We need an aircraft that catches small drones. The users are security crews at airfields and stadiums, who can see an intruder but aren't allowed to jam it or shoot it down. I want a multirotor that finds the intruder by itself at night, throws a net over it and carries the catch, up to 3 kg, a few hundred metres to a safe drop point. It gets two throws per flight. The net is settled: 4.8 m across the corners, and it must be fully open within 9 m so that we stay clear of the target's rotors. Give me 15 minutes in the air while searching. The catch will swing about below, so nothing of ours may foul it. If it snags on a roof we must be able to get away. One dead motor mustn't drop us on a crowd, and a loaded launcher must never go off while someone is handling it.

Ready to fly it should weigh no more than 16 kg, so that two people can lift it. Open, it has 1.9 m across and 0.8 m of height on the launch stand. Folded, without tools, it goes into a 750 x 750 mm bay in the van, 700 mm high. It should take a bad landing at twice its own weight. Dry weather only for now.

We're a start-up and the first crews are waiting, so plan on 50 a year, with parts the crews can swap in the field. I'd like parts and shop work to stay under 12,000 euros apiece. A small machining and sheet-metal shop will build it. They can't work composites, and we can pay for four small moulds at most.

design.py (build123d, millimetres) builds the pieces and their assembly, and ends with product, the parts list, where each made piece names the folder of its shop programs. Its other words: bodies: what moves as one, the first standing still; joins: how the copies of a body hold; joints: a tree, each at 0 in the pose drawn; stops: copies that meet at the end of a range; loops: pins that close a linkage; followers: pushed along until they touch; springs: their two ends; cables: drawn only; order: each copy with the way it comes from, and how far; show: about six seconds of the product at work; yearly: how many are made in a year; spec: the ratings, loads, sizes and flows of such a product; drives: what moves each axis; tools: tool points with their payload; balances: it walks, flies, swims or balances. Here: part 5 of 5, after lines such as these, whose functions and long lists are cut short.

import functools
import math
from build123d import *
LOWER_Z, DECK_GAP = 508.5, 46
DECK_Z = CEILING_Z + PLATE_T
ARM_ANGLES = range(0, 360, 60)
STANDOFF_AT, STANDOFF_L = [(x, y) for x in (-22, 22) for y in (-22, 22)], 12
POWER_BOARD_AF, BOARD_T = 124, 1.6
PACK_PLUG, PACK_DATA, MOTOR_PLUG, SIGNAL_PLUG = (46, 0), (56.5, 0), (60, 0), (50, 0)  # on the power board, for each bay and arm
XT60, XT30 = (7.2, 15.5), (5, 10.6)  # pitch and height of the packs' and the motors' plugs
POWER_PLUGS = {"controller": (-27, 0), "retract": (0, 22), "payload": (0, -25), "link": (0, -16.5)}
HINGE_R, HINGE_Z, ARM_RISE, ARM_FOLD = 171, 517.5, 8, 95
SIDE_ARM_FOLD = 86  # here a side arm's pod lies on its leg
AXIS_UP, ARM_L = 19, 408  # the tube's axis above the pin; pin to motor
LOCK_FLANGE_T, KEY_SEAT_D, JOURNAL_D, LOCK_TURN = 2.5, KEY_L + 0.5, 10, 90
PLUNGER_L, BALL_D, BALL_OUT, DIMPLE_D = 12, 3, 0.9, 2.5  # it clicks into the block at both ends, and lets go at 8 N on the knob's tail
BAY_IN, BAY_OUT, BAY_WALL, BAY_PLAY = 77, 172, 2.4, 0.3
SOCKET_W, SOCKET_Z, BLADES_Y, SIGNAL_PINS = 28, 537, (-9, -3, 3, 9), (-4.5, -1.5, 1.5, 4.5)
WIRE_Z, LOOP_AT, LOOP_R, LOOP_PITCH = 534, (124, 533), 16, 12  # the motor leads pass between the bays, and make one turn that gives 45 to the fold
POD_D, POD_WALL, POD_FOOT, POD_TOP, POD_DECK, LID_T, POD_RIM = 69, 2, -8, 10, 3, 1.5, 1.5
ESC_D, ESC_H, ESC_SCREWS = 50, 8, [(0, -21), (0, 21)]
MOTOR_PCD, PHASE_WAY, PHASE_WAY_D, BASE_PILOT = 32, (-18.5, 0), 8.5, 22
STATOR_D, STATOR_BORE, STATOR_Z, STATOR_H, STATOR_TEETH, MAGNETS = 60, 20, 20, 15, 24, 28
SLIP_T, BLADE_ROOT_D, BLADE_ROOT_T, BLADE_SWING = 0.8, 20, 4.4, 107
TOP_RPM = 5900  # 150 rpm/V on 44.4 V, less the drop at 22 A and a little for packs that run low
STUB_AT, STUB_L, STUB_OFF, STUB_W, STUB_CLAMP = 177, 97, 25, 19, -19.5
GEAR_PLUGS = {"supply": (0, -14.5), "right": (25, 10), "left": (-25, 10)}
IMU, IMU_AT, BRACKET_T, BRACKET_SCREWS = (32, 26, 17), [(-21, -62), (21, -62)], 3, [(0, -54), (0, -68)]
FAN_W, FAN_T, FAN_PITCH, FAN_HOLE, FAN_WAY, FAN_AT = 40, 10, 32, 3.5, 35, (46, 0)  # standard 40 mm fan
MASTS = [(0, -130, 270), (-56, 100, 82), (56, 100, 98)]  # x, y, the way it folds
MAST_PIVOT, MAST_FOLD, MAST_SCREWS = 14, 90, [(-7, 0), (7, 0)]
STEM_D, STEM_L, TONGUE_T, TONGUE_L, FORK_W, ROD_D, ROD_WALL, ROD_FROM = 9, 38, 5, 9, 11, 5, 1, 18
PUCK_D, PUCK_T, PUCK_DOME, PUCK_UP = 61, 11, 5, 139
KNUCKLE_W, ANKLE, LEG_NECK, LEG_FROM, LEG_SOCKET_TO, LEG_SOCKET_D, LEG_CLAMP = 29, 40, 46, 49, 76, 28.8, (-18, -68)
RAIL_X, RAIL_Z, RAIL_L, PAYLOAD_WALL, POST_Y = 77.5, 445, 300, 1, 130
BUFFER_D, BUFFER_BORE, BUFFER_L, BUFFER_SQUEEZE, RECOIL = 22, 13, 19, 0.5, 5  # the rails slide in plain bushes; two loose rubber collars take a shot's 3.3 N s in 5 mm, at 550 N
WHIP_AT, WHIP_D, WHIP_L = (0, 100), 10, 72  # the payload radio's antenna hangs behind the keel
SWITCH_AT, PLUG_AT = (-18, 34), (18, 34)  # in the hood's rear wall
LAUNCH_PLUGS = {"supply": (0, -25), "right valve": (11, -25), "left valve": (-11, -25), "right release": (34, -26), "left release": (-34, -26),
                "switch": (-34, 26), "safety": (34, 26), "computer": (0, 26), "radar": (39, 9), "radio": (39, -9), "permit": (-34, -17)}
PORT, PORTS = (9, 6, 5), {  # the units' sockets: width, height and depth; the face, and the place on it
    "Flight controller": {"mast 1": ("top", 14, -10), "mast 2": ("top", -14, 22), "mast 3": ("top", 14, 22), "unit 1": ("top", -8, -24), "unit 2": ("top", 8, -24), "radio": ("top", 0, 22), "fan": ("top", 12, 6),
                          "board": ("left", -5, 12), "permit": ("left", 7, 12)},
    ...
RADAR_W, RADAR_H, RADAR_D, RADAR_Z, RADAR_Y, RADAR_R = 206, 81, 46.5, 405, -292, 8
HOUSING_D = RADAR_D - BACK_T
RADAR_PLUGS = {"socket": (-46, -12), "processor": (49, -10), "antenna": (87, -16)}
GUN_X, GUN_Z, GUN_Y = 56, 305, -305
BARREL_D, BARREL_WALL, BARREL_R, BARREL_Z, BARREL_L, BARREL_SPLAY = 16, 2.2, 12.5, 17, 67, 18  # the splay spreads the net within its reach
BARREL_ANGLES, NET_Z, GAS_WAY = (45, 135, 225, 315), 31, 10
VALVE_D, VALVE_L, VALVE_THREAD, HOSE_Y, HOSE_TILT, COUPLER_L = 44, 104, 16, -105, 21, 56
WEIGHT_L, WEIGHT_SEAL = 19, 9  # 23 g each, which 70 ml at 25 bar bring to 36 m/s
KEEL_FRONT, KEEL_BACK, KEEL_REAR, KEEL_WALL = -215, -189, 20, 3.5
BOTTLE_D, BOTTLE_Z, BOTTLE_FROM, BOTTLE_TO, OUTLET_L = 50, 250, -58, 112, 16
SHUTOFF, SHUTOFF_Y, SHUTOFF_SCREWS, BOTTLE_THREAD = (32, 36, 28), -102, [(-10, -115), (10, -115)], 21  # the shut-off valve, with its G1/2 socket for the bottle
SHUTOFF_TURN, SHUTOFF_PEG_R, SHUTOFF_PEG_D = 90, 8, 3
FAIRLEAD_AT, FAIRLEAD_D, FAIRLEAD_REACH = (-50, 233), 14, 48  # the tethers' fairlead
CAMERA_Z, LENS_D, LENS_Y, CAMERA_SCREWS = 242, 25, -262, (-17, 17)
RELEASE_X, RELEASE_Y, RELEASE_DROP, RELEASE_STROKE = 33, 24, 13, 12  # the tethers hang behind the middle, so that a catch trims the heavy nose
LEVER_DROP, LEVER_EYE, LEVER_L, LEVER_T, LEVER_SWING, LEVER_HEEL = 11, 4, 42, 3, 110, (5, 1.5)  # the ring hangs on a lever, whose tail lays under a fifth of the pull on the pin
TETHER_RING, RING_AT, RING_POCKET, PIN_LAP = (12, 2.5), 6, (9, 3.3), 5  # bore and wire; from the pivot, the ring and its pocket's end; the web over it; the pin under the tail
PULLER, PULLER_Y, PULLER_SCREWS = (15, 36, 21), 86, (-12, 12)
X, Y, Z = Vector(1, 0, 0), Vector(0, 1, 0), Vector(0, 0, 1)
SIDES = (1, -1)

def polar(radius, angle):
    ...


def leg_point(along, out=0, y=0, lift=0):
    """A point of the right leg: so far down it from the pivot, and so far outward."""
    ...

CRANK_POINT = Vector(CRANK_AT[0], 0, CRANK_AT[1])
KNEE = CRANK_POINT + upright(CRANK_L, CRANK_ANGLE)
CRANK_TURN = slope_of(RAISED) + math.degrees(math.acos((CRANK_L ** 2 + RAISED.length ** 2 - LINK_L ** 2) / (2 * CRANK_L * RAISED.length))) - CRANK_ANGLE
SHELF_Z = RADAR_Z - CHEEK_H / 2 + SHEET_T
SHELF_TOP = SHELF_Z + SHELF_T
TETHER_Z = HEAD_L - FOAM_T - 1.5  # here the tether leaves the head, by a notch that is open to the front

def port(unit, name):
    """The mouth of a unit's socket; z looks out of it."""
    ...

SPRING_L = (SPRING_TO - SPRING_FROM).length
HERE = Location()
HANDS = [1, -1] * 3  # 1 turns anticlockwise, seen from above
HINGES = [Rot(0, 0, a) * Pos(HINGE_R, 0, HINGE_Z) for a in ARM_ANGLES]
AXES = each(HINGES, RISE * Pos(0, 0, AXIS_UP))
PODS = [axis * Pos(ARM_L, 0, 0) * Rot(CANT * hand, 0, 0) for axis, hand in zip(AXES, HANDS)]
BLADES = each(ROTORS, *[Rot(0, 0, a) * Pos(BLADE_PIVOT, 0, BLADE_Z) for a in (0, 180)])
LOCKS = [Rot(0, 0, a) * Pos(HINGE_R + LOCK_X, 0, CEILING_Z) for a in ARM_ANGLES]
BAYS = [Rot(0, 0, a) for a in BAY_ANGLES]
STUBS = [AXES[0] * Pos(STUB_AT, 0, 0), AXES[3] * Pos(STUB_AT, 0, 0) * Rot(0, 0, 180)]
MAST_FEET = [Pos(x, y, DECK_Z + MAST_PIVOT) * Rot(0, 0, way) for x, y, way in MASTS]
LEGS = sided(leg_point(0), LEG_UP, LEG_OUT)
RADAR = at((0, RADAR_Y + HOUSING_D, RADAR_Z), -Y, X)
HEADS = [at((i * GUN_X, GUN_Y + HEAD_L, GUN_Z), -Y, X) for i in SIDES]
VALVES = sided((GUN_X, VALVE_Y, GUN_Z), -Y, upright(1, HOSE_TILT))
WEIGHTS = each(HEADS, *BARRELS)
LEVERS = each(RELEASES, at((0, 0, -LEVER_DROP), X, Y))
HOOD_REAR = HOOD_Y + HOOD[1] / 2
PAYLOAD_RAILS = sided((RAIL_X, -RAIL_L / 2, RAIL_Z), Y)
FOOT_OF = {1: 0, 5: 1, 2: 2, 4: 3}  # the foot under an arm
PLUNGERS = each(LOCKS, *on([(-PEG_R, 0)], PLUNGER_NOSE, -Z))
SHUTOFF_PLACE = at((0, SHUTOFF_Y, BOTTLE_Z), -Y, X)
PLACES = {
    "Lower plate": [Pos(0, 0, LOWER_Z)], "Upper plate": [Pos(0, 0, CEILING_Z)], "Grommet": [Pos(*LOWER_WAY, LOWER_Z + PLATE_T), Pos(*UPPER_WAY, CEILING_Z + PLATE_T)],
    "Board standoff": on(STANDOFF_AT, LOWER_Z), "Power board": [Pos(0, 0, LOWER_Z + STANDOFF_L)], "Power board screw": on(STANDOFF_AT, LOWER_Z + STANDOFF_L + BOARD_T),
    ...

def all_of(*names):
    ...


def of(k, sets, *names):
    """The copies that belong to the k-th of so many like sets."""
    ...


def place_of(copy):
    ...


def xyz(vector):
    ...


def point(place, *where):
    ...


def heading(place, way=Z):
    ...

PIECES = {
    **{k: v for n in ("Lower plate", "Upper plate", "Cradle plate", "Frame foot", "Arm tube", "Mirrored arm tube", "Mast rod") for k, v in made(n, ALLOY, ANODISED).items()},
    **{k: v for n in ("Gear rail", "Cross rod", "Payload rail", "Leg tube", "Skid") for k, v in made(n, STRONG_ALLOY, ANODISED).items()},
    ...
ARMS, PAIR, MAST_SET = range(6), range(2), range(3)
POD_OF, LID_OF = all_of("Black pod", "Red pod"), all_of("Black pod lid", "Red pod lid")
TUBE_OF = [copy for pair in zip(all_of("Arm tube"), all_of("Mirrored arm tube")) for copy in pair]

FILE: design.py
BLADE_OF = [f"{'Anticlockwise' if HANDS[k // 2] > 0 else 'Clockwise'} blade-{k // 4 * 2 + k % 2 + 1}" for k in range(12)]
STUB_OF = {0: 0, 3: 1}
FOLD_OF = [SIDE_ARM_FOLD if k in STUB_OF else ARM_FOLD for k in ARMS]
SIDE_NAME = ("right", "left")
COVER_FLIGHT, WEIGHT_FLIGHT, NET_FLIGHT = 200, 110, 90  # a shot, until all is clear of the head
RING_FALL = LEVER_L  # until the ring is off its lever
PAYLOAD = ["Payload rail", *list(PLACES)[list(PLACES).index("Cradle plate"):]]  # all that recoils

BODIES = {"frame": ["Lower plate-1"]}
JOINTS, STOPS, JOINS, LOOPS, DRIVES = [], [], [], [], []


def joint(name, kind, on_body, place, way=Z, **words):
    """The joint and the body that it moves have one name."""
    JOINTS.append({"name": name, "type": kind, "on": on_body, "moves": name, "at": xyz(place.position), "axis": xyz(heading(place, way)), **words})


def stops(name, *ends):
    STOPS.extend({"joint": name, "at": value, "between": [a, b]} for value, a, b in ends)


def spring(copy, body, length):
    """From the frame to a body, along the copy's z."""
    return {"copy": copy, "from": ["frame", xyz(place_of(copy).position)], "to": [body, xyz(point(place_of(copy), 0, 0, length))]}


def join(how, host, guests):
    JOINS.extend([guest, host, how] for guest in guests)


for k in ARMS:
    n = k + 1
    arm, lock, rotor, fold = f"arm {n}", f"lock {n}", f"rotor {n}", FOLD_OF[k]
    BODIES[arm] = [POD_OF[k], LID_OF[k], TUBE_OF[k], *of(k, 6, "Arm root", "Root bush", "Cable bush", "Root rivet", "Root mandrel", "Pod rivet", "Pod mandrel", "Pod screw", "Pod nut", "Lid screw", "Motor controller", "Controller screw",
                                                        "Motor base", "Motor sleeve", "Motor plate", "Motor screw", "Stator", "Bearing outer ring")]
    BODIES[lock] = of(k, 6, "Lock key", "Lock knob", "Knob screw", "Lock plunger")
    BODIES[f"ball {n}"] = [f"Lock ball-{n}"]
    BODIES[rotor] = of(k, 6, "Motor bell", "Magnet ring", "Motor shaft", "Bearing inner ring", "Shaft shim", "Shaft clip", "Bearing spring", "Bearing spacer", "Propeller hub", "Propeller cap", "Hub screw", "Blade screw", "Slip washer", "Blade washer")
    joint(lock, "hinge", "frame", LOCKS[k], range=[0, LOCK_TURN], holds_by=[f"Lock ball-{n}", f"Hinge block-{n}"])
    stops(lock, *[(end, f"Lock plunger-{n}", "Upper plate-1") for end in (0, LOCK_TURN)])
    joint(f"ball {n}", "slide", lock, PLUNGERS[k], -Z, range=[0, BALL_OUT])
    joint(arm, "hinge", "frame", HINGES[k], Y, range=[0, fold], after={lock: LOCK_TURN}, holds_by=[f"Lock key-{n}", f"Arm root-{n}"])  # locked when open; folded, it hangs free
    stops(arm, (0, f"Arm root-{n}", f"Hinge block-{n}"), (fold, POD_OF[k], f"Leg tube-{STUB_OF[k] + 1}") if k in STUB_OF else (fold, f"Arm root-{n}", f"Fold pad-{FOOT_OF[k] + 1}"))
    joint(rotor, "hinge", arm, PODS[k] * Pos(0, 0, STATOR_Z), Z * HANDS[k])
    DRIVES.append({"joint": rotor, "by": [f"Stator-{n}", f"Magnet ring-{n}"], "rated": 0.9, "peak": 2.1, "speed": TOP_RPM * 6, "brake": False})
    for b in (2 * k, 2 * k + 1):
        BODIES[f"blade {b + 1}"] = [BLADE_OF[b]]
        joint(f"blade {b + 1}", "hinge", rotor, BLADES[b], range=[-BLADE_SWING, BLADE_SWING], holds_by=[f"Blade washer-{b + 1}", BLADE_OF[b]])
        stops(f"blade {b + 1}", *[(end, BLADE_OF[b], f"Propeller hub-{n}") for end in (-BLADE_SWING, BLADE_SWING)])
    join("press", f"Arm root-{n}", of(k, 6, "Root bush", "Cable bush"))
    join("glue", f"Arm root-{n}", [TUBE_OF[k]])
    join("clamp", TUBE_OF[k], [POD_OF[k]])
    join("glue", POD_OF[k], of(k, 6, "Motor sleeve"))
    join("press", f"Motor base-{n}", of(k, 6, "Bearing outer ring"))
    join("glue", f"Motor base-{n}", [f"Stator-{n}"])  # retaining compound
    join("press", f"Motor shaft-{n}", [f"Motor bell-{n}"])
    join("glue", f"Motor bell-{n}", [f"Magnet ring-{n}"])
    join("snap", f"Battery bay-{n}", [f"Battery-{n}"])
    join("glue", f"Battery bay-{n}", [f"Pack cushion-{n}"])
    if k in STUB_OF:
        BODIES[arm] += of(STUB_OF[k], 2, "Stub holder", "Stub antenna", "Stub screw", "Stub nut")
        join("clamp", TUBE_OF[k], of(STUB_OF[k], 2, "Stub holder"))
        join("glue", f"Stub holder-{STUB_OF[k] + 1}", of(STUB_OF[k], 2, "Stub antenna"))

for k in FOOT_OF.values():
    join("press", f"Frame foot-{k + 1}", all_of("Foot dowel")[k::4])
    join("glue", f"Frame foot-{k + 1}", [f"Fold pad-{k + 1}"])
    join("press", f"Payload post-{k + 1}", [f"Rail bush-{k + 1}"])

joint("cradle", "slide", "frame", PAYLOAD_RAILS[0] * Pos(0, 0, RAIL_L / 2), range=[-RECOIL, RECOIL], holds_by="load")  # a shot moves it; the buffers end its travel and bring it back

for k in MAST_SET:
    n = k + 1
    BODIES[f"mast {n}"] = of(k, 3, "Mast stem", "Mast rod", "Satellite antenna")
    joint(f"mast {n}", "hinge", "frame", MAST_FEET[k], Y, range=[0, MAST_FOLD], holds_by=[f"Mast stem-{n}", f"Mast base-{n}"])
    stops(f"mast {n}", *[(end, f"Mast stem-{n}", f"Mast base-{n}") for end in (0, MAST_FOLD)])
    join("glue", f"Mast rod-{n}", [f"Mast stem-{n}", f"Satellite antenna-{n}"])

for k in PAIR:
    n, side, way = k + 1, SIDE_NAME[k], -Y * SIDES[k]
    leg, crank, link, release, lever, ring, cover, net = (f"{side} {what}" for what in ("leg", "crank", "link", "release", "lever", "ring", "cover", "net"))
    spot = lambda p: Pos(SIDES[k] * p.X, p.Y, p.Z)
    BODIES[crank] = of(k, 2, "Leg crank", "Servo output", "Servo horn", "Horn screw", "Crank dowel")
    BODIES[link] = of(k, 2, "Leg link", "Link pin", "Link clip")
    BODIES[leg] = of(k, 2, "Leg socket", "Leg bush", "Socket screw", "Leg tube", "Spring collar", "Collar screw", "Collar nut", "Skid tee", "Tee screw", "Tee nut", "Tee bolt", "Tee bolt nut", "Skid", "Skid damper", "Skid cap")
    joint(crank, "hinge", "frame", spot(CRANK_POINT), way, range=[0, round(CRANK_TURN, 1)], lifted=True)
    joint(link, "hinge", crank, spot(KNEE), way)
    joint(leg, "hinge", "frame", spot(leg_point(0)), way)
    LOOPS.append({"between": [link, leg], "at": xyz(spot(leg_point(ANKLE)).position), "axis": xyz(way)})
    stops(crank, (0, f"Leg crank-{n}", f"Stop post-{n}"))
    DRIVES.append({"joint": crank, "by": [f"Leg servo-{n}", f"Servo output-{n}"], "rated": 1.1, "peak": 3.2, "speed": 40, "brake": False})
    join("press", f"Leg crank-{n}", [f"Crank dowel-{n}"])
    join("press", f"Bearing plate-{n}", [f"Crank bush-{n}"])
    join("press", f"Servo plate-{n}", [f"Journal bush-{n}"])
    join("press", f"Leg socket-{n}", of(k, 2, "Leg bush"))
    join("clamp", f"Leg tube-{n}", of(k, 2, "Leg socket", "Spring collar", "Skid tee"))
    join("glue", f"Skid-{n}", [f"Skid tee-{n}"])
    join("press", f"Skid-{n}", of(k, 2, "Skid damper", "Skid cap"))  # stretched on, as are the rails' caps
    join("glue", f"Retract head-{n}", all_of("Cross rod"))
    join("press", f"Retract head-{n}", of(k, 2, "Rod pin"))
    join("press", f"Gear rail-{n}", all_of("Rail cap")[2 * k:2 * k + 2])
    join("press", f"Payload rail-{n}", all_of("Rail cap")[2 * k + 4:2 * k + 6])
    join("clamp", f"Payload rail-{n}", of(k, 2, "Rail clamp"))
    join("press", f"Recoil bracket-{n}", of(k, 2, "Bracket dowel"))

    BODIES[release] = of(k, 2, "Release pin", "Release rod")
    joint(release, "slide", "cradle", PLACES["Release rod"][k], range=[0, RELEASE_STROKE])
    DRIVES.append({"joint": release, "by": [f"Release servo-{n}", f"Release rod-{n}"], "rated": 40, "peak": 50, "speed": 10, "brake": False})
    BODIES[lever], BODIES[ring] = [f"Release lever-{n}"], [f"Tether ring-{n}"]
    joint(lever, "hinge", "cradle", LEVERS[k], -Z, range=[0, LEVER_SWING], after={release: RELEASE_STROKE}, holds_by=[f"Release pin-{n}", f"Release lever-{n}"])
    stops(lever, *[(end, f"Release lever-{n}", f"Release fork-{n}") for end in (0, LEVER_SWING)])
    joint(ring, "slide", lever, PLACES["Tether ring"][k], range=[0, RING_FALL], comes_out=True, after={release: RELEASE_STROKE, lever: LEVER_SWING}, holds_by="load")
    join("press", f"Release fork-{n}", [f"Lever pin-{n}"])
    BODIES[cover], BODIES[net] = [f"Head cover-{n}"], [f"Net-{n}"]
    joint(cover, "slide", "cradle", PLACES["Head cover"][k], range=[0, COVER_FLIGHT], comes_out=True, holds_by=[f"Head cover-{n}", f"Net head-{n}"])
    joint(net, "slide", "cradle", HEADS[k] * Pos(0, 0, NET_Z), range=[0, NET_FLIGHT], comes_out=True, after={cover: COVER_FLIGHT}, holds_by="load")
    stops(cover, (0, f"Head cover-{n}", f"Net head-{n}"))
    stops(net, (0, f"Net-{n}", f"Net head-{n}"))
    for w in range(4 * k, 4 * k + 4):
        BODIES[f"weight {w + 1}"] = of(w, 8, "Net weight", "Weight seal", "Weight pad")
        joint(f"weight {w + 1}", "slide", "cradle", WEIGHTS[w], range=[0, WEIGHT_FLIGHT], comes_out=True, after={cover: COVER_FLIGHT}, holds_by=[f"Weight seal-{w + 1}", f"Net head-{n}"])
        stops(f"weight {w + 1}", (0, f"Net weight-{w + 1}", f"Net head-{n}"))
        join("glue", f"Net weight-{w + 1}", [f"Weight pad-{w + 1}"])
    join("press", f"Net head-{n}", of(k, 2, "Head insert"))  # knurled, and set with heat
    join("snap", f"Breech-{n}", [f"Detent pin-{n}"])  # by its sprung ball; the ring swings in its eye

BODIES["air"] = ["Shut-off knob-1"]
joint("air", "hinge", "cradle", SHUTOFF_PLACE, range=[0, SHUTOFF_TURN], holds_by=["Shut-off knob-1", "Shut-off valve-1"])
stops("air", *[(end, "Shut-off knob-1", "Shut-off valve-1") for end in (0, SHUTOFF_TURN)])
BODIES["cradle"] = [copy for copy in all_of(*PAYLOAD) + all_of("Rail cap")[4:] if not any(copy in body for body in BODIES.values())]

join("press", "Lower plate-1", all_of("Board standoff"))
join("press", "Cradle plate-1", all_of("Clamp nut"))
join("press", "Upper plate-1", all_of("Cover nut", "Fan nut"))
join("glue", "Upper plate-1", all_of("Flight controller", "Radio link"))  # these and the inertial units lie on foam tape
join("glue", "Unit bracket-1", all_of("Inertial unit"))
join("glue", "Radar housing-1", all_of("Radar window") + all_of("Heat pad")[:4])
join("glue", "Radar back-1", all_of("Heat pad")[4:])
join("press", "Keel-1", all_of("Keel insert"))  # knurled, and set with heat
join("glue", "Keel-1", ["Bottle liner-1"])
join("clamp", "Bottle liner-1", ["Keel-1"])  # the slit band closes the liner on the bottle
join("press", "Safety socket-1", ["Safety plug-1"])  # held by its contact springs, and drawn by hand


# ---- Order of assembly
def put(names, way=Z, travel=30):
    """Steps for copies that come from way, in their own coordinates; those that come from one side share a step."""
    steps = {}
    for copy in names:
        steps.setdefault(tuple(xyz(heading(place_of(copy), way))), []).append(copy)
    return [{"put": together, "from": list(source), "travel": travel} for source, together in steps.items()]


def start(*names):
    return [{"put": list(names)}]


def group(name, *steps):
    return [{"group": name, "steps": [step for run in steps for step in run]}]


def bring(name, way, travel):
    return [{"put": [f"@{name}"], "from": xyz(way), "travel": travel}]


def arm_steps(k):
    n, here, up = k + 1, functools.partial(of, k, 6), heading(PODS[k])
    outer, inner = here("Bearing outer ring"), here("Bearing inner ring")
    stub = functools.partial(of, STUB_OF.get(k), 2)
    return [
        group(f"bell {n}", start(*here("Motor bell")), put(here("Magnet ring"), -Z), put(here("Motor shaft"), Z, 45), put(here("Bearing spring"), -Z, 40)),
        group(f"motor {n}", start(*here("Motor base")), put([outer[1], inner[1]], Z, 15), put(here("Stator")), bring(f"bell {n}", up, 45),
              put(here("Bearing spacer"), -Z), put([outer[0], inner[0]], -Z, 15), put(here("Shaft shim"), -Z, 10), put(here("Shaft clip"), X, 35)),
        group(f"lid {n}", start(LID_OF[k]), put(here("Motor controller")), put(here("Controller screw"))),
        group(f"pod {n}", start(POD_OF[k]), put(here("Motor sleeve"), Z, 10), bring(f"motor {n}", up, 30), put(here("Motor plate"), -Z), put(here("Motor screw")),
              bring(f"lid {n}", -up, 40), put(here("Lid screw"))),
        group(f"block {n}", start(*here("Hinge block")), put(here("Lock key"), -Z, 60)),
        group(f"arm {n}", start(*here("Arm root")), put(here("Root bush"), Z, 12), put(here("Cable bush"), Z, 55), put([TUBE_OF[k]], Z, 50), put(here("Root rivet", "Root mandrel"), Z, 15),
              *([put(stub("Stub holder"), X * SIDES[STUB_OF[k]], 210), put(stub("Stub antenna"), -Z, 80), put(stub("Stub screw"), Z, 50), put(stub("Stub nut"))] if k in STUB_OF else []),
              bring(f"pod {n}", heading(AXES[k], X), 50), put(here("Pod nut")), put(here("Pod screw")), put(here("Pod rivet", "Pod mandrel"), Z, 15),
              bring(f"block {n}", Z, 70), put(here("Hinge pin"), Z, 60), put(here("Hinge clip"), X)),
        bring(f"arm {n}", Z, 60), *(foot_steps(FOOT_OF[k]) if k in FOOT_OF else [put(of(STUB_OF[k], 2, "Lower block screw"))])]


def foot_steps(k):
    here, name = functools.partial(of, k, 4), f"foot {k + 1}"
    return [
        group(name, start(*here("Frame foot")), put(all_of("Foot dowel")[k::4], -Z, 12), put(here("Fold pad")), put(here("Gear hanger", "Payload post"), -Z), put(all_of("Hanger screw")[k::4]), put(here("Rail bush"))),
        bring(name, -Z, 40), put(here("Foot screw"), Z, 20)]


def propeller_steps(k):
    here = functools.partial(of, k, 6)
    return [put(here("Propeller hub")), put(here("Slip washer")), put(BLADE_OF[2 * k:2 * k + 2]), put(here("Blade washer")), put(here("Propeller cap")), put(here("Blade screw", "Hub screw"))]


def mast_steps(k):
    here = functools.partial(of, k, 3)
    return [put(here("Mast stem")), put(here("Mast screw")), put(here("Mast nut"), Z, 12), put(here("Mast rod")), put(here("Satellite antenna"))]


def gear_steps(k):
    side, here, screws, stop_screws = SIDE_NAME[k], functools.partial(of, k, 2), of(k, 2, "Side plate screw"), of(k, 2, "Stop screw")
    return [
        group(f"{side} crank", start(*here("Leg crank")), put(here("Crank dowel"), -Z)),
        group(f"{side} rear plate", start(*here("Servo plate")), put(here("Journal bush"))),
        group(f"{side} front plate", start(*here("Bearing plate")), put(here("Crank bush")), put(here("Stop post")), put(stop_screws[1:])),
        group(f"{side} socket", start(*here("Leg socket")), put(here("Leg bush"), Z, 12)),
        group(f"{side} retract", start(*here("Retract head")), bring(f"{side} rear plate", Y, 30), put(screws[:2]), bring(f"{side} crank", -Y, 70), bring(f"{side} front plate", -Y, 70), put(screws[2:] + stop_screws[:1]),
              bring(f"{side} socket", heading(LEGS[k], -Z), 80), [{"put": here("Leg spacer"), "from": xyz(-Z), "travel": 90}], put(here("Leg pin"), Z, 70), put(here("Leg clip"), X),
              put(here("Leg link"), Z, 50), put(here("Link pin"), Z, 70), put(here("Link clip"), X, 50),
              put(here("Servo horn"), -Z), put(here("Horn screw")), put(here("Servo pillar")), put(here("Leg servo", "Servo output"), -Z), put(here("Servo screw"), Z, 40))]


def leg_steps(k):
    side, here = SIDE_NAME[k], functools.partial(of, k, 2)
    return [
        group(f"{side} leg", start(*here("Skid tee")), put(here("Skid"), Z, 310), put(here("Skid damper"), Z, 250), put(here("Skid cap"), Z, 40), put(here("Leg tube"), Z, 50),
              put(here("Tee bolt"), Z, 50), put(here("Tee bolt nut")), put(here("Tee screw")), put(here("Tee nut")), put(here("Spring collar"), Z * SIDES[k], 210), put(here("Collar screw")), put(here("Collar nut"))),
        bring(f"{side} leg", heading(LEGS[k], -Z), 50), put(here("Socket screw")), [{"put": here("Leg spring"), "in_place": "opened"}]]


def head_steps(k):
    side, here, forward = SIDE_NAME[k], functools.partial(of, k, 2), -Y
    weights = range(4 * k, 4 * k + 4)
    return [
        *[group(f"weight {w + 1}", start(f"Net weight-{w + 1}"), put([f"Weight seal-{w + 1}"], -Z, 12), put([f"Weight pad-{w + 1}"], -Z, 10)) for w in weights],
        group(f"{side} head", start(*here("Net head")), put(here("Head insert")), put(here("Flange seal"), -Z), put(here("Head spigot"), -Z), put(here("Spigot screw", "Clocking screw"), Z, 40), put(here("Spigot seal"), -Z),
              *[bring(f"weight {w + 1}", heading(WEIGHTS[w]), 95) for w in weights], put(here("Net"), Z, 80), put(here("Head cover"))),
        bring(f"{side} head", forward, 150), put(here("Detent pin", "Detent ring"), Z, 80)]


def release_steps(k):
    side, here, screws = SIDE_NAME[k], functools.partial(of, k, 2), all_of("Release screw")
    return [
        group(f"{side} fork", start(*here("Release fork")), put(here("Tether ring"), -X), put(here("Release lever"), -X, 60), put(here("Lever pin"), Z, 15)),
        bring(f"{side} fork", -Z, 30), put(screws[2 * k:2 * k + 2]),
        group(f"{side} release", start(*here("Release servo", "Release rod")), put(here("Release pin"), -Z)),
        bring(f"{side} release", -Y, 30), put(screws[2 * k + 4:2 * k + 6])]


def bracket_steps(k):
    name, here = f"{SIDE_NAME[k]} bracket", functools.partial(of, k, 2)
    return [group(name, start(*here("Recoil bracket")), put(here("Bracket dowel"), Z, 15)), bring(name, -Z, 150), put(here("Bracket bolt"), Z, 130), put(here("Bracket nut"), Z, 12)]


RADAR_BOARD_SCREWS, HEAT_PADS, RAIL_CAPS = all_of("Radar board screw"), all_of("Heat pad"), all_of("Rail cap")
# Leads, hoses and cords go in with the units that they join, and each cover after them; they have no steps of their own
ORDER = [step for run in [
    start("Lower plate-1"), put(["Grommet-1"], Z, 10), put(all_of("Board standoff"), -Z), put(all_of("Power board")), put(all_of("Power board screw")),
    *[run for k in ARMS for run in arm_steps(k)],
    *[run for k in ARMS for run in (group(f"bay {k + 1}", start(f"Battery bay-{k + 1}"), put([f"Pack cushion-{k + 1}"], Z, 100)), bring(f"bay {k + 1}", Z, 60))], put(all_of("Battery socket")),
    group("deck", start("Upper plate-1"), put(["Grommet-2"]), put(all_of("Cover nut", "Fan nut")), put(all_of("Mast base", "Unit bracket", "Fan")), put(all_of("Deck screw", "Fan screw")),
          put(all_of("Flight controller", "Radio link", "Inertial unit"))),
    bring("deck", Z, 120), put(all_of("Upper block screw", "Bay screw")), put(all_of("Lock washer")), put(all_of("Lock knob")), put(all_of("Knob screw")),
    *[put(of(k, 6, "Lock plunger", "Lock ball"), -Z) for k in ARMS],
    put(all_of("Top cover"), Z, 60), put(all_of("Top cover screw")),
    *[run for k in MAST_SET for run in mast_steps(k)],
    *[run for k in PAIR for run in gear_steps(k)],
    group("gear", start("@right retract"), put(all_of("Cross rod"), -Z, 40), bring("left retract", -X, 40), put(all_of("Rod pin"))),
    bring("gear", -Z, 90), put(all_of("Gear rail"), -Z, 300), put(all_of("Rail set screw")), put(RAIL_CAPS[:4], Z, 10),
    group("belly", start("Bottom cover-1"), put(all_of("Retract board"), Z, 40), put(all_of("Retract board screw"))),
    bring("belly", -Z, 140), put(all_of("Bottom cover screw"), Z, 40),
    *[run for k in PAIR for run in leg_steps(k)],
    group("radar back", start("Radar back-1"), put(all_of("Radar socket")), put(all_of("Radar socket nut")), put(HEAT_PADS[4:])),
    group("radar", start("Radar housing-1"), put(all_of("Radar window")), put(all_of("Blanking seal")), put(all_of("Blanking screw")), put(HEAT_PADS[:4], Z, 45),
          put(all_of("Antenna board"), Z, 45), put(RADAR_BOARD_SCREWS[:2], Z, 45), put(all_of("Radar pillar"), Z, 45),
          put(all_of("Processor board")), put(RADAR_BOARD_SCREWS[2:]), put(all_of("Radar cord"), -Z), bring("radar back", Y, 30), put(all_of("Back seal")), put(all_of("Radar back screw")), put(all_of("Radar plug"), -Z)),
    group("hood", start("Computer hood-1"), [{"put": all_of("Arming switch"), "path": [[0, -25, 0], [0, 0, -50]]}], put(all_of("Switch nut", "Safety socket")),
          [{"put": all_of("Safety nut"), "path": [[0, -25, 0], [0, 0, -50]]}], put(all_of("Safety plug"))),
    group("keel", start("Keel-1"), put(all_of("Keel insert")), [{"put": all_of("Camera"), "path": [[0, 95, 0], [0, 0, -60]]}], put(all_of("Camera screw"), Z, 60),
          put(all_of("Shut-off valve", "Shut-off knob"), -Y, 60), put(all_of("Shut-off screw"), Z, 45), put(all_of("Bottle liner")), put(all_of("Air bottle"), -Z, 170),
          put(all_of("Bottle screw")), put(all_of("Bottle nut")), put(all_of("Outlet fitting"))),
    group("shelf", start("Cradle shelf-1"), *[run for k in PAIR for run in release_steps(k)], put(all_of("Mission computer", "Converter")), put(all_of("Unit screw")), put(all_of("Launch pillar")),
          bring("keel", -Z, 60), put(all_of("Keel screw")), put(all_of("Launch board")), put(all_of("Launch board screw")), bring("hood", Z, 60), put(all_of("Hood screw"), Z, 150),
          [{"put": all_of("Payload antenna"), "path": [[0, 0, -8], [0, 40, 0]]}], put(all_of("Antenna nut"))),
    group("cradle", start("Cradle plate-1"), put(all_of("Clamp nut")), put(all_of("Payload radio")), put(all_of("Radio screw")), put(all_of("Cradle cheek"), X, 50), put(all_of("Cheek screw")), put(all_of("Cheek nut"), Z, 12),
          bring("shelf", Y, 380), put(all_of("Shelf screw"), Z, 150), *[run for k in PAIR for run in bracket_steps(k)], put(all_of("Breech"), Z, 90), put(all_of("Launch valve"), -Z, 280), put(all_of("Hose coupler")),
          bring("radar", -Y, 90), put(all_of("Radar mount screw")), put(all_of("Rail clamp"), X), put(all_of("Clamp screw"))),
    bring("cradle", -Z, 520), *[[{"put": of(k, 2, "Rail buffer"), "from": xyz(X * SIDES[k]), "travel": 30}] for k in PAIR], put(all_of("Payload rail"), Z, 320), put(RAIL_CAPS[4:], Z, 10),
    *[run for k in ARMS for run in propeller_steps(k)],
    put(all_of("Battery"), X, 130),
    *[run for k in PAIR for run in head_steps(k)],
] for step in run]

# ---- Cables and hoses
# Rails:
#   44.4 V   three packs in parallel, twice in series, each on an XT60 plug of the power board; 38 A in hover, 132 A at most. From an XT30 plug a pair of 2.5 mm2 leads runs through each
#            hinge and tube to a motor controller (22 A at most), and three phase leads from it to its stator. Its pulse lead comes from the flight controller, through the power board.
#   Stop     one run line joins the six packs' switches and the flight controller: any pack's button, or the pilot's stop over the radio link, opens all six and so cuts the drives.
#            The packs report over CAN and close only if they agree within 0.3 V. The flight controller reads both tiers' voltages, and arms only with all six.
#   44.4 V   fused at 2 A: the flight controller's power module, which gives 5 V to the inertial units and satellite antennas and 12 V to the radio link and fan.
#   44.4 V   fused at 2 A: the retract board, whose converter gives 7.4 V, 5 A to the two leg servos, and whose processor mirrors the pulse for the left one.
#   44.4 V   fused at 3 A: the payload's converter, which gives 24 V, 4 A to the launch board. That feeds radar (0.35 A), computer and radio, and makes 7.4 V for the release servos.
#   24 V     armed, through safety plug and arming switch in series, and live behind a high-side transistor: only the flight controller shuts that, by a loop of its own, in flight and
#            with the pilot's consent. Two low-side transistors then switch the valves, 0.35 A each. The board reads the live rail and both valves' returns, and no permit is given on a fault.
#   Data     the flight controller's serial port runs through the power board's link plug to the mission computer: steering one way; attitude, position and the pilot's orders the other.
#            The computer reaches the launch board by a second serial port, and radar and payload radio by Ethernet. The camera hangs on the computer.
#   25 bar   from the bottle's regulator, through the shut-off valve and the two hoses, to the valves' chambers. The valve is shut, and the chambers so vented, whenever a head is handled.
CABLES = []
PLUS, MINUS, PULSE, SHEATH = "red rubber", "black rubber", "white rubber", "black rubber"
BOARD_TOP = LOWER_Z + STANDOFF_L + BOARD_T


def lead(d, finish, *runs, first=None, last=None, aside=(0, 0, 0)):
    """A cable through runs of (body, place, points in that place)."""
    way = [(body, point(place, *p) + aside) for body, place, points in runs for p in points]
    steps = [(b[1] - a[1]).normalized() for a, b in zip(way, way[1:])]
    headings = [first or steps[0], *[(a + b).normalized() for a, b in zip(steps, steps[1:])], last or steps[-1]]
    CABLES.append({"d": d, "finish": finish, "through": [[body, xyz(p), xyz(Vector(h))] for (body, p), h in zip(way, headings)]})


def cores(count, d, apart, *runs, **ends):
    """Leads side by side: return, supply and, as a third, the pulse."""
    for k, finish in enumerate((MINUS, PLUS, PULSE)[:count]):
        lead(d, finish, *runs, **ends, aside=Vector(apart).normalized() * 1.1 * d * (k - (count - 1) / 2))


def fixed(*points, side=1, body="frame"):
    return body, HERE, [(side * x, y, z) for x, y, z in points]


slung = functools.partial(fixed, body="cradle")
body_of = lambda name: "cradle" if name in PAYLOAD else "frame"


def plug(board, at_xy, high=7):
    """The mouth of a plug on a board."""
    return body_of(board), PLACES[board][0], [(*at_xy, BOARD_T + high)]


def into(unit, name, copy=0, straight=2):
    """The run that ends on the floor of a unit's socket."""
    return body_of(unit), PLACES[unit][copy] * port(unit, name), [(0, 0, straight), (0, 0, -PORT[2])]


def out_of(*socket, **words):
    body, place, points = into(*socket, **words)
    return body, place, points[::-1]


launch_plug = lambda name: plug("Launch board", LAUNCH_PLUGS[name])

for k in ARMS:
    spoke, arm, inward = Rot(0, 0, ARM_ANGLES[k]), f"arm {k + 1}", heading(BAYS[k], -X)
    for j, finish in zip((-1, 1), (MINUS, PLUS)):
        lead(3.5, finish, ("frame", BAYS[k], [(BAY_IN - 5, j * 6, SOCKET_Z + 7), (PACK_PLUG[0] + 10, j * 5.5, SOCKET_Z + 11), (PACK_PLUG[0], j * XT60[0] / 2, BOARD_TOP + XT60[1])]), first=inward, last=-Z)
    lead(2.5, SHEATH, ("frame", BAYS[k], [(BAY_IN - 5, 0, SOCKET_Z + 7), (*PACK_DATA, BOARD_TOP + 6)]), first=inward, last=-Z)  # run line and CAN
    for d, finish, foot, (y, z) in ((3, MINUS, (MOTOR_PLUG[0], -XT30[0] / 2, XT30[1]), (-1.7, -1.2)), (3, PLUS, (MOTOR_PLUG[0], XT30[0] / 2, XT30[1]), (1.7, -1.2)), (2, PULSE, (*SIGNAL_PLUG, 6), (0, 1.8))):
        loop = [(LOOP_AT[0] + u, y + LOOP_PITCH * (n / 4 - 0.5), LOOP_AT[1] + w) for n in range(5) for u, w in [polar(LOOP_R - z, 90 * n - 90)]]
        lead(d, finish, ("frame", spoke, [(*foot[:2], BOARD_TOP + foot[2]), (71, y, WIRE_Z + 9 + z), (90, y, WIRE_Z + z), *loop, (149, y + 1, WIRE_Z - 3 + z)]),
             (arm, AXES[k], [(-6, y, z), (20, y, z), (ARM_L - 90, y, z)]), (arm, PODS[k], [(-36, y, z), (-ESC_D / 2, y, z - 1.5)]), first=Z)
    for x, y in ((-1.3, 0), (0.7, -1.2), (0.7, 1.2)):
        lead(2, MINUS, (arm, PODS[k], [(PHASE_WAY[0] + x, y, POD_FOOT + ESC_H), (PHASE_WAY[0] + x, y, STATOR_Z - 2.5)]))

for k, i in zip((0, 3), SIDES):  # the stub antennas
    lead(1.5, SHEATH, (f"arm {k + 1}", STUBS[STUB_OF[k]], [(5.5, STUB_OFF, z) for z in (-26, -8, 7)]),
         (f"arm {k + 1}", AXES[k], [(STUB_AT - 7, i * 23, 17), (STUB_AT - 24, i * 18, 9), (STUB_AT - 44, i * 15, 3), (90, i * 15, 2), (60, i * 16, 1), (42, i * 21, -10)]),
         fixed((197, 28, 506), (181, 29, 517), (168, 29, 534), (150, 26.5, 541), (139, 16, 542), (120, 12, 542), (102, 5.5, 541), (88, 4.5, 540.5), (70, 9, 546), (56, 9, 549), side=i),  # with slack for the fold
         fixed(*([(0, 9, 549), (-32, 7, 547)] if i > 0 else []), (-47, 3 + 2 * i, 554), (-47, 4 + 2 * i, 562), (-48, 24, 568), (-50, 44 + 5 * i, 567)), into("Radio link", SIDE_NAME[k // 3], straight=6))

for k, (x, y, way) in enumerate(MASTS):  # the satellite antennas
    i, j = math.copysign(1, x), math.copysign(1, y)
    lead(2.5, SHEATH, (f"mast {k + 1}", MAST_FEET[k], [(-7, 0, PUCK_UP - 6), (-4, 0, PUCK_UP - 25), (-4, 0, STEM_L + 12), (-7, 0, STEM_L - 6)]),
         fixed((i * (20 if k == 0 else 42), j * (108 if k == 0 else 100), 578), (i * 34, j * 90, 562.5), (i * 42, j * 78, 564), (i * 44, j * 54, 575), (i * 24, j * 27, 588)), into("Flight controller", f"mast {k + 1}"))
for k, (x, y) in enumerate(IMU_AT):
    lead(2.5, SHEATH, out_of("Inertial unit", "controller", k), fixed((x * 0.7, -46, 590)), into("Flight controller", f"unit {k + 1}"))
lead(3, SHEATH, out_of("Radio link", "controller"), fixed((0, 30, 590)), into("Flight controller", "radio"))
cores(2, 1.2, Y, fixed((28, 0, DECK_Z + FAN_T), (21, 0, 586)), into("Flight controller", "fan"), first=Z)
lead(5, SHEATH, out_of("Flight controller", "board", straight=8), fixed((-47, -4, 560), (-42, -3, 545)), plug("Power board", POWER_PLUGS["controller"]), last=-Z)  # supply, pulses and data of the flight controller

cores(3, 1.5, X, plug("Power board", POWER_PLUGS["retract"]), fixed((0, 12, 539), (3, 3, 524), (3, 3, 508), (3, 18, 502)), plug("Retract board", GEAR_PLUGS["supply"]), first=Z, last=-Z)  # retract board
for i, side in zip(SIDES, SIDE_NAME):
    cores(3, 1.2, Y, fixed((159.8, 68, 476.6), (167, 68, 487), (152, 58, 498), (106, 43, 501), (60, 42, 503), (36, 50, 504), side=i), plug("Retract board", GEAR_PLUGS[side], 9), first=X * i, last=-Z)
    lead(10, SHEATH, slung((SHUTOFF[0] / 2 + OUTLET_L, HOSE_Y, BOTTLE_Z), (62, HOSE_Y, 241), (95, HOSE_Y, 234), (130, HOSE_Y, 238), (168, HOSE_Y, 258), (186, HOSE_Y, 296), (176, HOSE_Y, 328), (152, HOSE_Y, 338), side=i),
         ("cradle", PLACES["Hose coupler"][SIDES.index(i)], [(0, 0, COUPLER_L)]), first=X * i, last=-heading(VALVES[SIDES.index(i)], X))
    head = HEADS[SIDES.index(i)]  # the tether passes under hose and fairlead, so that it falls clear; its length is folded in with the net
    lead(1.5, "black fabric", (f"{side} net", head, [(0, -40, TETHER_Z - 3)]), ("cradle", head, [(0, -45, TETHER_Z), (0, -52, TETHER_Z), (0, -56, TETHER_Z - 6), (0, -56, TETHER_Z - 24)]),
         slung((55, -190, 240), (46, HOSE_Y, 230), (39, FAIRLEAD_AT[0], FAIRLEAD_AT[1] - 8), (38.5, FAIRLEAD_AT[0] + 6, FAIRLEAD_AT[1] - 6), (38, FAIRLEAD_AT[0] + 11, FAIRLEAD_AT[1] + 1), (37, FAIRLEAD_AT[0] + 22, FAIRLEAD_AT[1] + 20), side=i),
         (f"{side} ring", PLACES["Tether ring"][SIDES.index(i)], [(-sum(TETHER_RING) / 2 - 1.5, 0, 1)]))
    cores(2, 1.5, (i, 1, 0), launch_plug(f"{side} valve"), slung((16, -72, 378), (26, -95, 362), (30, -88, 330), (GUN_X - 15, -78, GUN_Z), side=i), last=X * i)  # valve
    cores(3, 1.2, X * i, launch_plug(f"{side} release"), slung((26, -74, 380), (33, -96, 364), (RELEASE_X, -92, 347), (RELEASE_X, RELEASE_Y - PULLER_Y - PULLER[1] / 2, 344), side=i), last=Y)  # release servo
for w, barrel in enumerate(WEIGHTS):  # the net's corner cords
    lead(1, "white fabric", (f"weight {w + 1}", barrel, [(0, 4.6, WEIGHT_L - 5), (0, 7.2, WEIGHT_L - 2), (0, 6.6, WEIGHT_L + 8)]),
         (f"{SIDE_NAME[w // 4]} net", barrel, [(0, 6.4, BARREL_L - 3), (0, 9.2, BARREL_L + 1.8), (0, 15, BARREL_L - 2)]))
lead(4.5, SHEATH, plug("Power board", POWER_PLUGS["payload"]), fixed((-4, -15, 544), (-4, -3, 526), (-4, 0, 509), (-7, 22, 501), (-6, 76, 503), (-4, 114, 482)), slung((8, 114, 438), (14, 60, 418), (14, -100, 416)),
     into("Converter", "supply", straight=12), first=Z)  # payload supply
lead(2.5, SHEATH, plug("Power board", POWER_PLUGS["link"], 6), fixed((2, -10, 536), (3, -4, 526), (4, -3, 509), (10, 14, 499), (10, 76, 503), (16, 118, 480)), slung((24, 126, 410)),
     into("Mission computer", "link", straight=22), first=Z)  # serial link from the flight controller to the mission computer
lead(2, SHEATH, out_of("Flight controller", "permit", straight=8), fixed((-41, 2, 563), (-41, 2.5, 554), (-28, 8, 543), (-8, 6, 539), (-1, 5, 526), (-1, 5, 509), (0, 24, 503), (2, 76, 504), (4, 120, 482)),
     slung((-6, 116, 438), (-14, 60, 414), (-14, -70, 412), (-14, -86, 398), (-18, -72, 383), (-28, -54, 386)), launch_plug("permit"), last=-Z)  # the permit to fire
cores(2, 2, X, out_of("Converter", "board", straight=4), slung((-6, -95, 374), (-2, -64, 384)), launch_plug("supply"), last=-Z)
for x, name in ((SWITCH_AT[0], "switch"), (PLUG_AT[0], "safety")):
    cores(2, 1.5, X, slung((x, HOOD_REAR - 15, SHELF_TOP + SWITCH_AT[1]), (x, 30, 394)), launch_plug(name), first=-Y)
lead(3.5, SHEATH, launch_plug("computer"), slung((3, -8, 391), (13, -21, 389), (22, -14, 379)), into("Mission computer", "board", straight=22), first=Z)  # supply, serial port and Ethernet
lead(3, SHEATH, slung((0, KEEL_FRONT + KEEL_WALL + 20, CAMERA_Z), (-4, -168, 250), (-18, -142, 280), (-22, -108, 335), (-22, -102, 362), (-22, -74, 384), (-22, -24, 386)),
     into("Mission computer", "camera", straight=22), first=Y)  # camera
lead(2, SHEATH, slung((*WHIP_AT, SHELF_Z + 7), (0, 98, 405), (-8, 68, 438), (-13, 42, 462)), into("Payload radio", "antenna", straight=12), first=Z)
lead(4, SHEATH, slung((0, RADAR_Y + HOUSING_D + 42, RADAR_Z), (20, -192, 400), (64, -176, 386), (100, -150, 366), (140, -142, 378), (163, -140, 368), (156, -137, 349), (120, -131, 350), (64, -112, 381),
                      (28, -88, 382), (22, -62, 384), (30, -32, 393)), launch_plug("radar"), first=Y, last=-Z)  # radar, with its service loop
lead(3.5, SHEATH, out_of("Payload radio", "board", straight=8), slung((6, -92, 455), (30, -104, 425), (64, -104, 392), (110, -118, 362), (152, -128, 362), (172, -124, 345), (158, -118, 328), (122, -106, 345), (64, -95, 385),
                        (26, -82, 374), (22, -64, 380), (30, -46, 388)), launch_plug("radio"), last=-Z)  # payload radio
lead(2.5, SHEATH, ("cradle", RADAR, [(0, 0, 8), (-10, 2, 9), (-30, 8, 5)]), plug("Processor board", RADAR_PLUGS["socket"]))  # inside the radar
lead(2, SHEATH, plug("Processor board", RADAR_PLUGS["processor"], 4.5), ("cradle", RADAR, [(62, 11, 7), (78, 13, 13)]), plug("Antenna board", RADAR_PLUGS["antenna"], 4.5))

SPIN = lambda turns: {f"rotor {k + 1}": 360 * turns for k in ARMS}
BOTH = lambda name, value: {f"{side} {name}": value for side in SIDE_NAME}
UNLOCKED = lambda share: {**SPIN(share / 24), **{f"lock {k + 1}": share * LOCK_TURN for k in ARMS}, **{f"blade {b + 1}": share * 88 * SIDES[b % 2] for b in range(len(BLADES))}}
FOLDED = lambda share: {**{f"arm {k + 1}": share * FOLD_OF[k] for k in ARMS}, **{f"mast {k + 1}": share * MAST_FOLD for k in MAST_SET}}
SHOT = lambda k: {f"{SIDE_NAME[k]} cover": COVER_FLIGHT, f"{SIDE_NAME[k]} net": NET_FLIGHT, **{f"weight {4 * k + w}": WEIGHT_FLIGHT for w in (1, 2, 3, 4)}}

product = {
    "name": "Counter-drone net capture hexacopter",
    "yearly": 50,
    "pieces": PIECES,
    "bodies": BODIES,
    "joins": JOINS,
    "joints": JOINTS,
    "stops": STOPS,
    "loops": LOOPS,
    "drives": DRIVES,
    "followers": [{"joint": f"ball {k + 1}", "between": [f"Lock ball-{k + 1}", f"Hinge block-{k + 1}"], "toward": -1} for k in ARMS],
    "springs": [*[spring(f"Leg spring-{k + 1}", f"{side} leg", SPRING_L) for k, side in enumerate(SIDE_NAME)], *[spring(copy, "cradle", BUFFER_L + BUFFER_SQUEEZE) for copy in all_of("Rail buffer")]],
    "tools": [{"on": "Release fork-2", "at": xyz(PLACES["Tether ring"][1].position), "payload_kg": 3}],  # the towed drone
    "balances": True,
    "cables": CABLES,
    "order": ORDER,
    "show": [
        {"move": UNLOCKED(1), "seconds": 0.4},
        {"move": FOLDED(1), "seconds": 0.7},
        {"move": FOLDED(0), "seconds": 0.7},
        {"move": UNLOCKED(0), "seconds": 0.4},
        {"move": {**SPIN(3), **BOTH("crank", round(CRANK_TURN, 1))}, "seconds": 1.5, "steady": True},
        {"move": {**SPIN(4), **SHOT(1), "cradle": RECOIL}, "seconds": 0.5, "steady": True},
        {"move": {**SPIN(4.5), "cradle": 0}, "seconds": 0.25, "steady": True},
        {"move": {**SPIN(5.5), **SHOT(0), "cradle": RECOIL}, "seconds": 0.5, "steady": True},
        {"move": {**SPIN(6), **BOTH("release", RELEASE_STROKE), "cradle": 0}, "seconds": 0.25, "steady": True},
        {"move": {**SPIN(6.5), **BOTH("lever", LEVER_SWING)}, "seconds": 0.25, "steady": True},
        {"move": {**SPIN(7), **BOTH("ring", RING_FALL)}, "seconds": 0.25, "steady": True},
        {"move": {**SPIN(9), **BOTH("crank", 0)}, "seconds": 1, "steady": True},
    ],
    "spec": {"size": [None, None, 727], "grams": 14700, "volts": 44.4,
             "flows": [{"of": "air", "bar": 25, "in": xyz(point(VALVES[k], 0, 0, 8)), "out": xyz(point(WEIGHTS[4 * k], 0, 0, BARREL_L - 4)), "bore": 5,
                        "open": {f"{side} cover": COVER_FLIGHT, f"weight {4 * k + 1}": WEIGHT_FLIGHT}} for k, side in enumerate(SIDE_NAME)]},
}
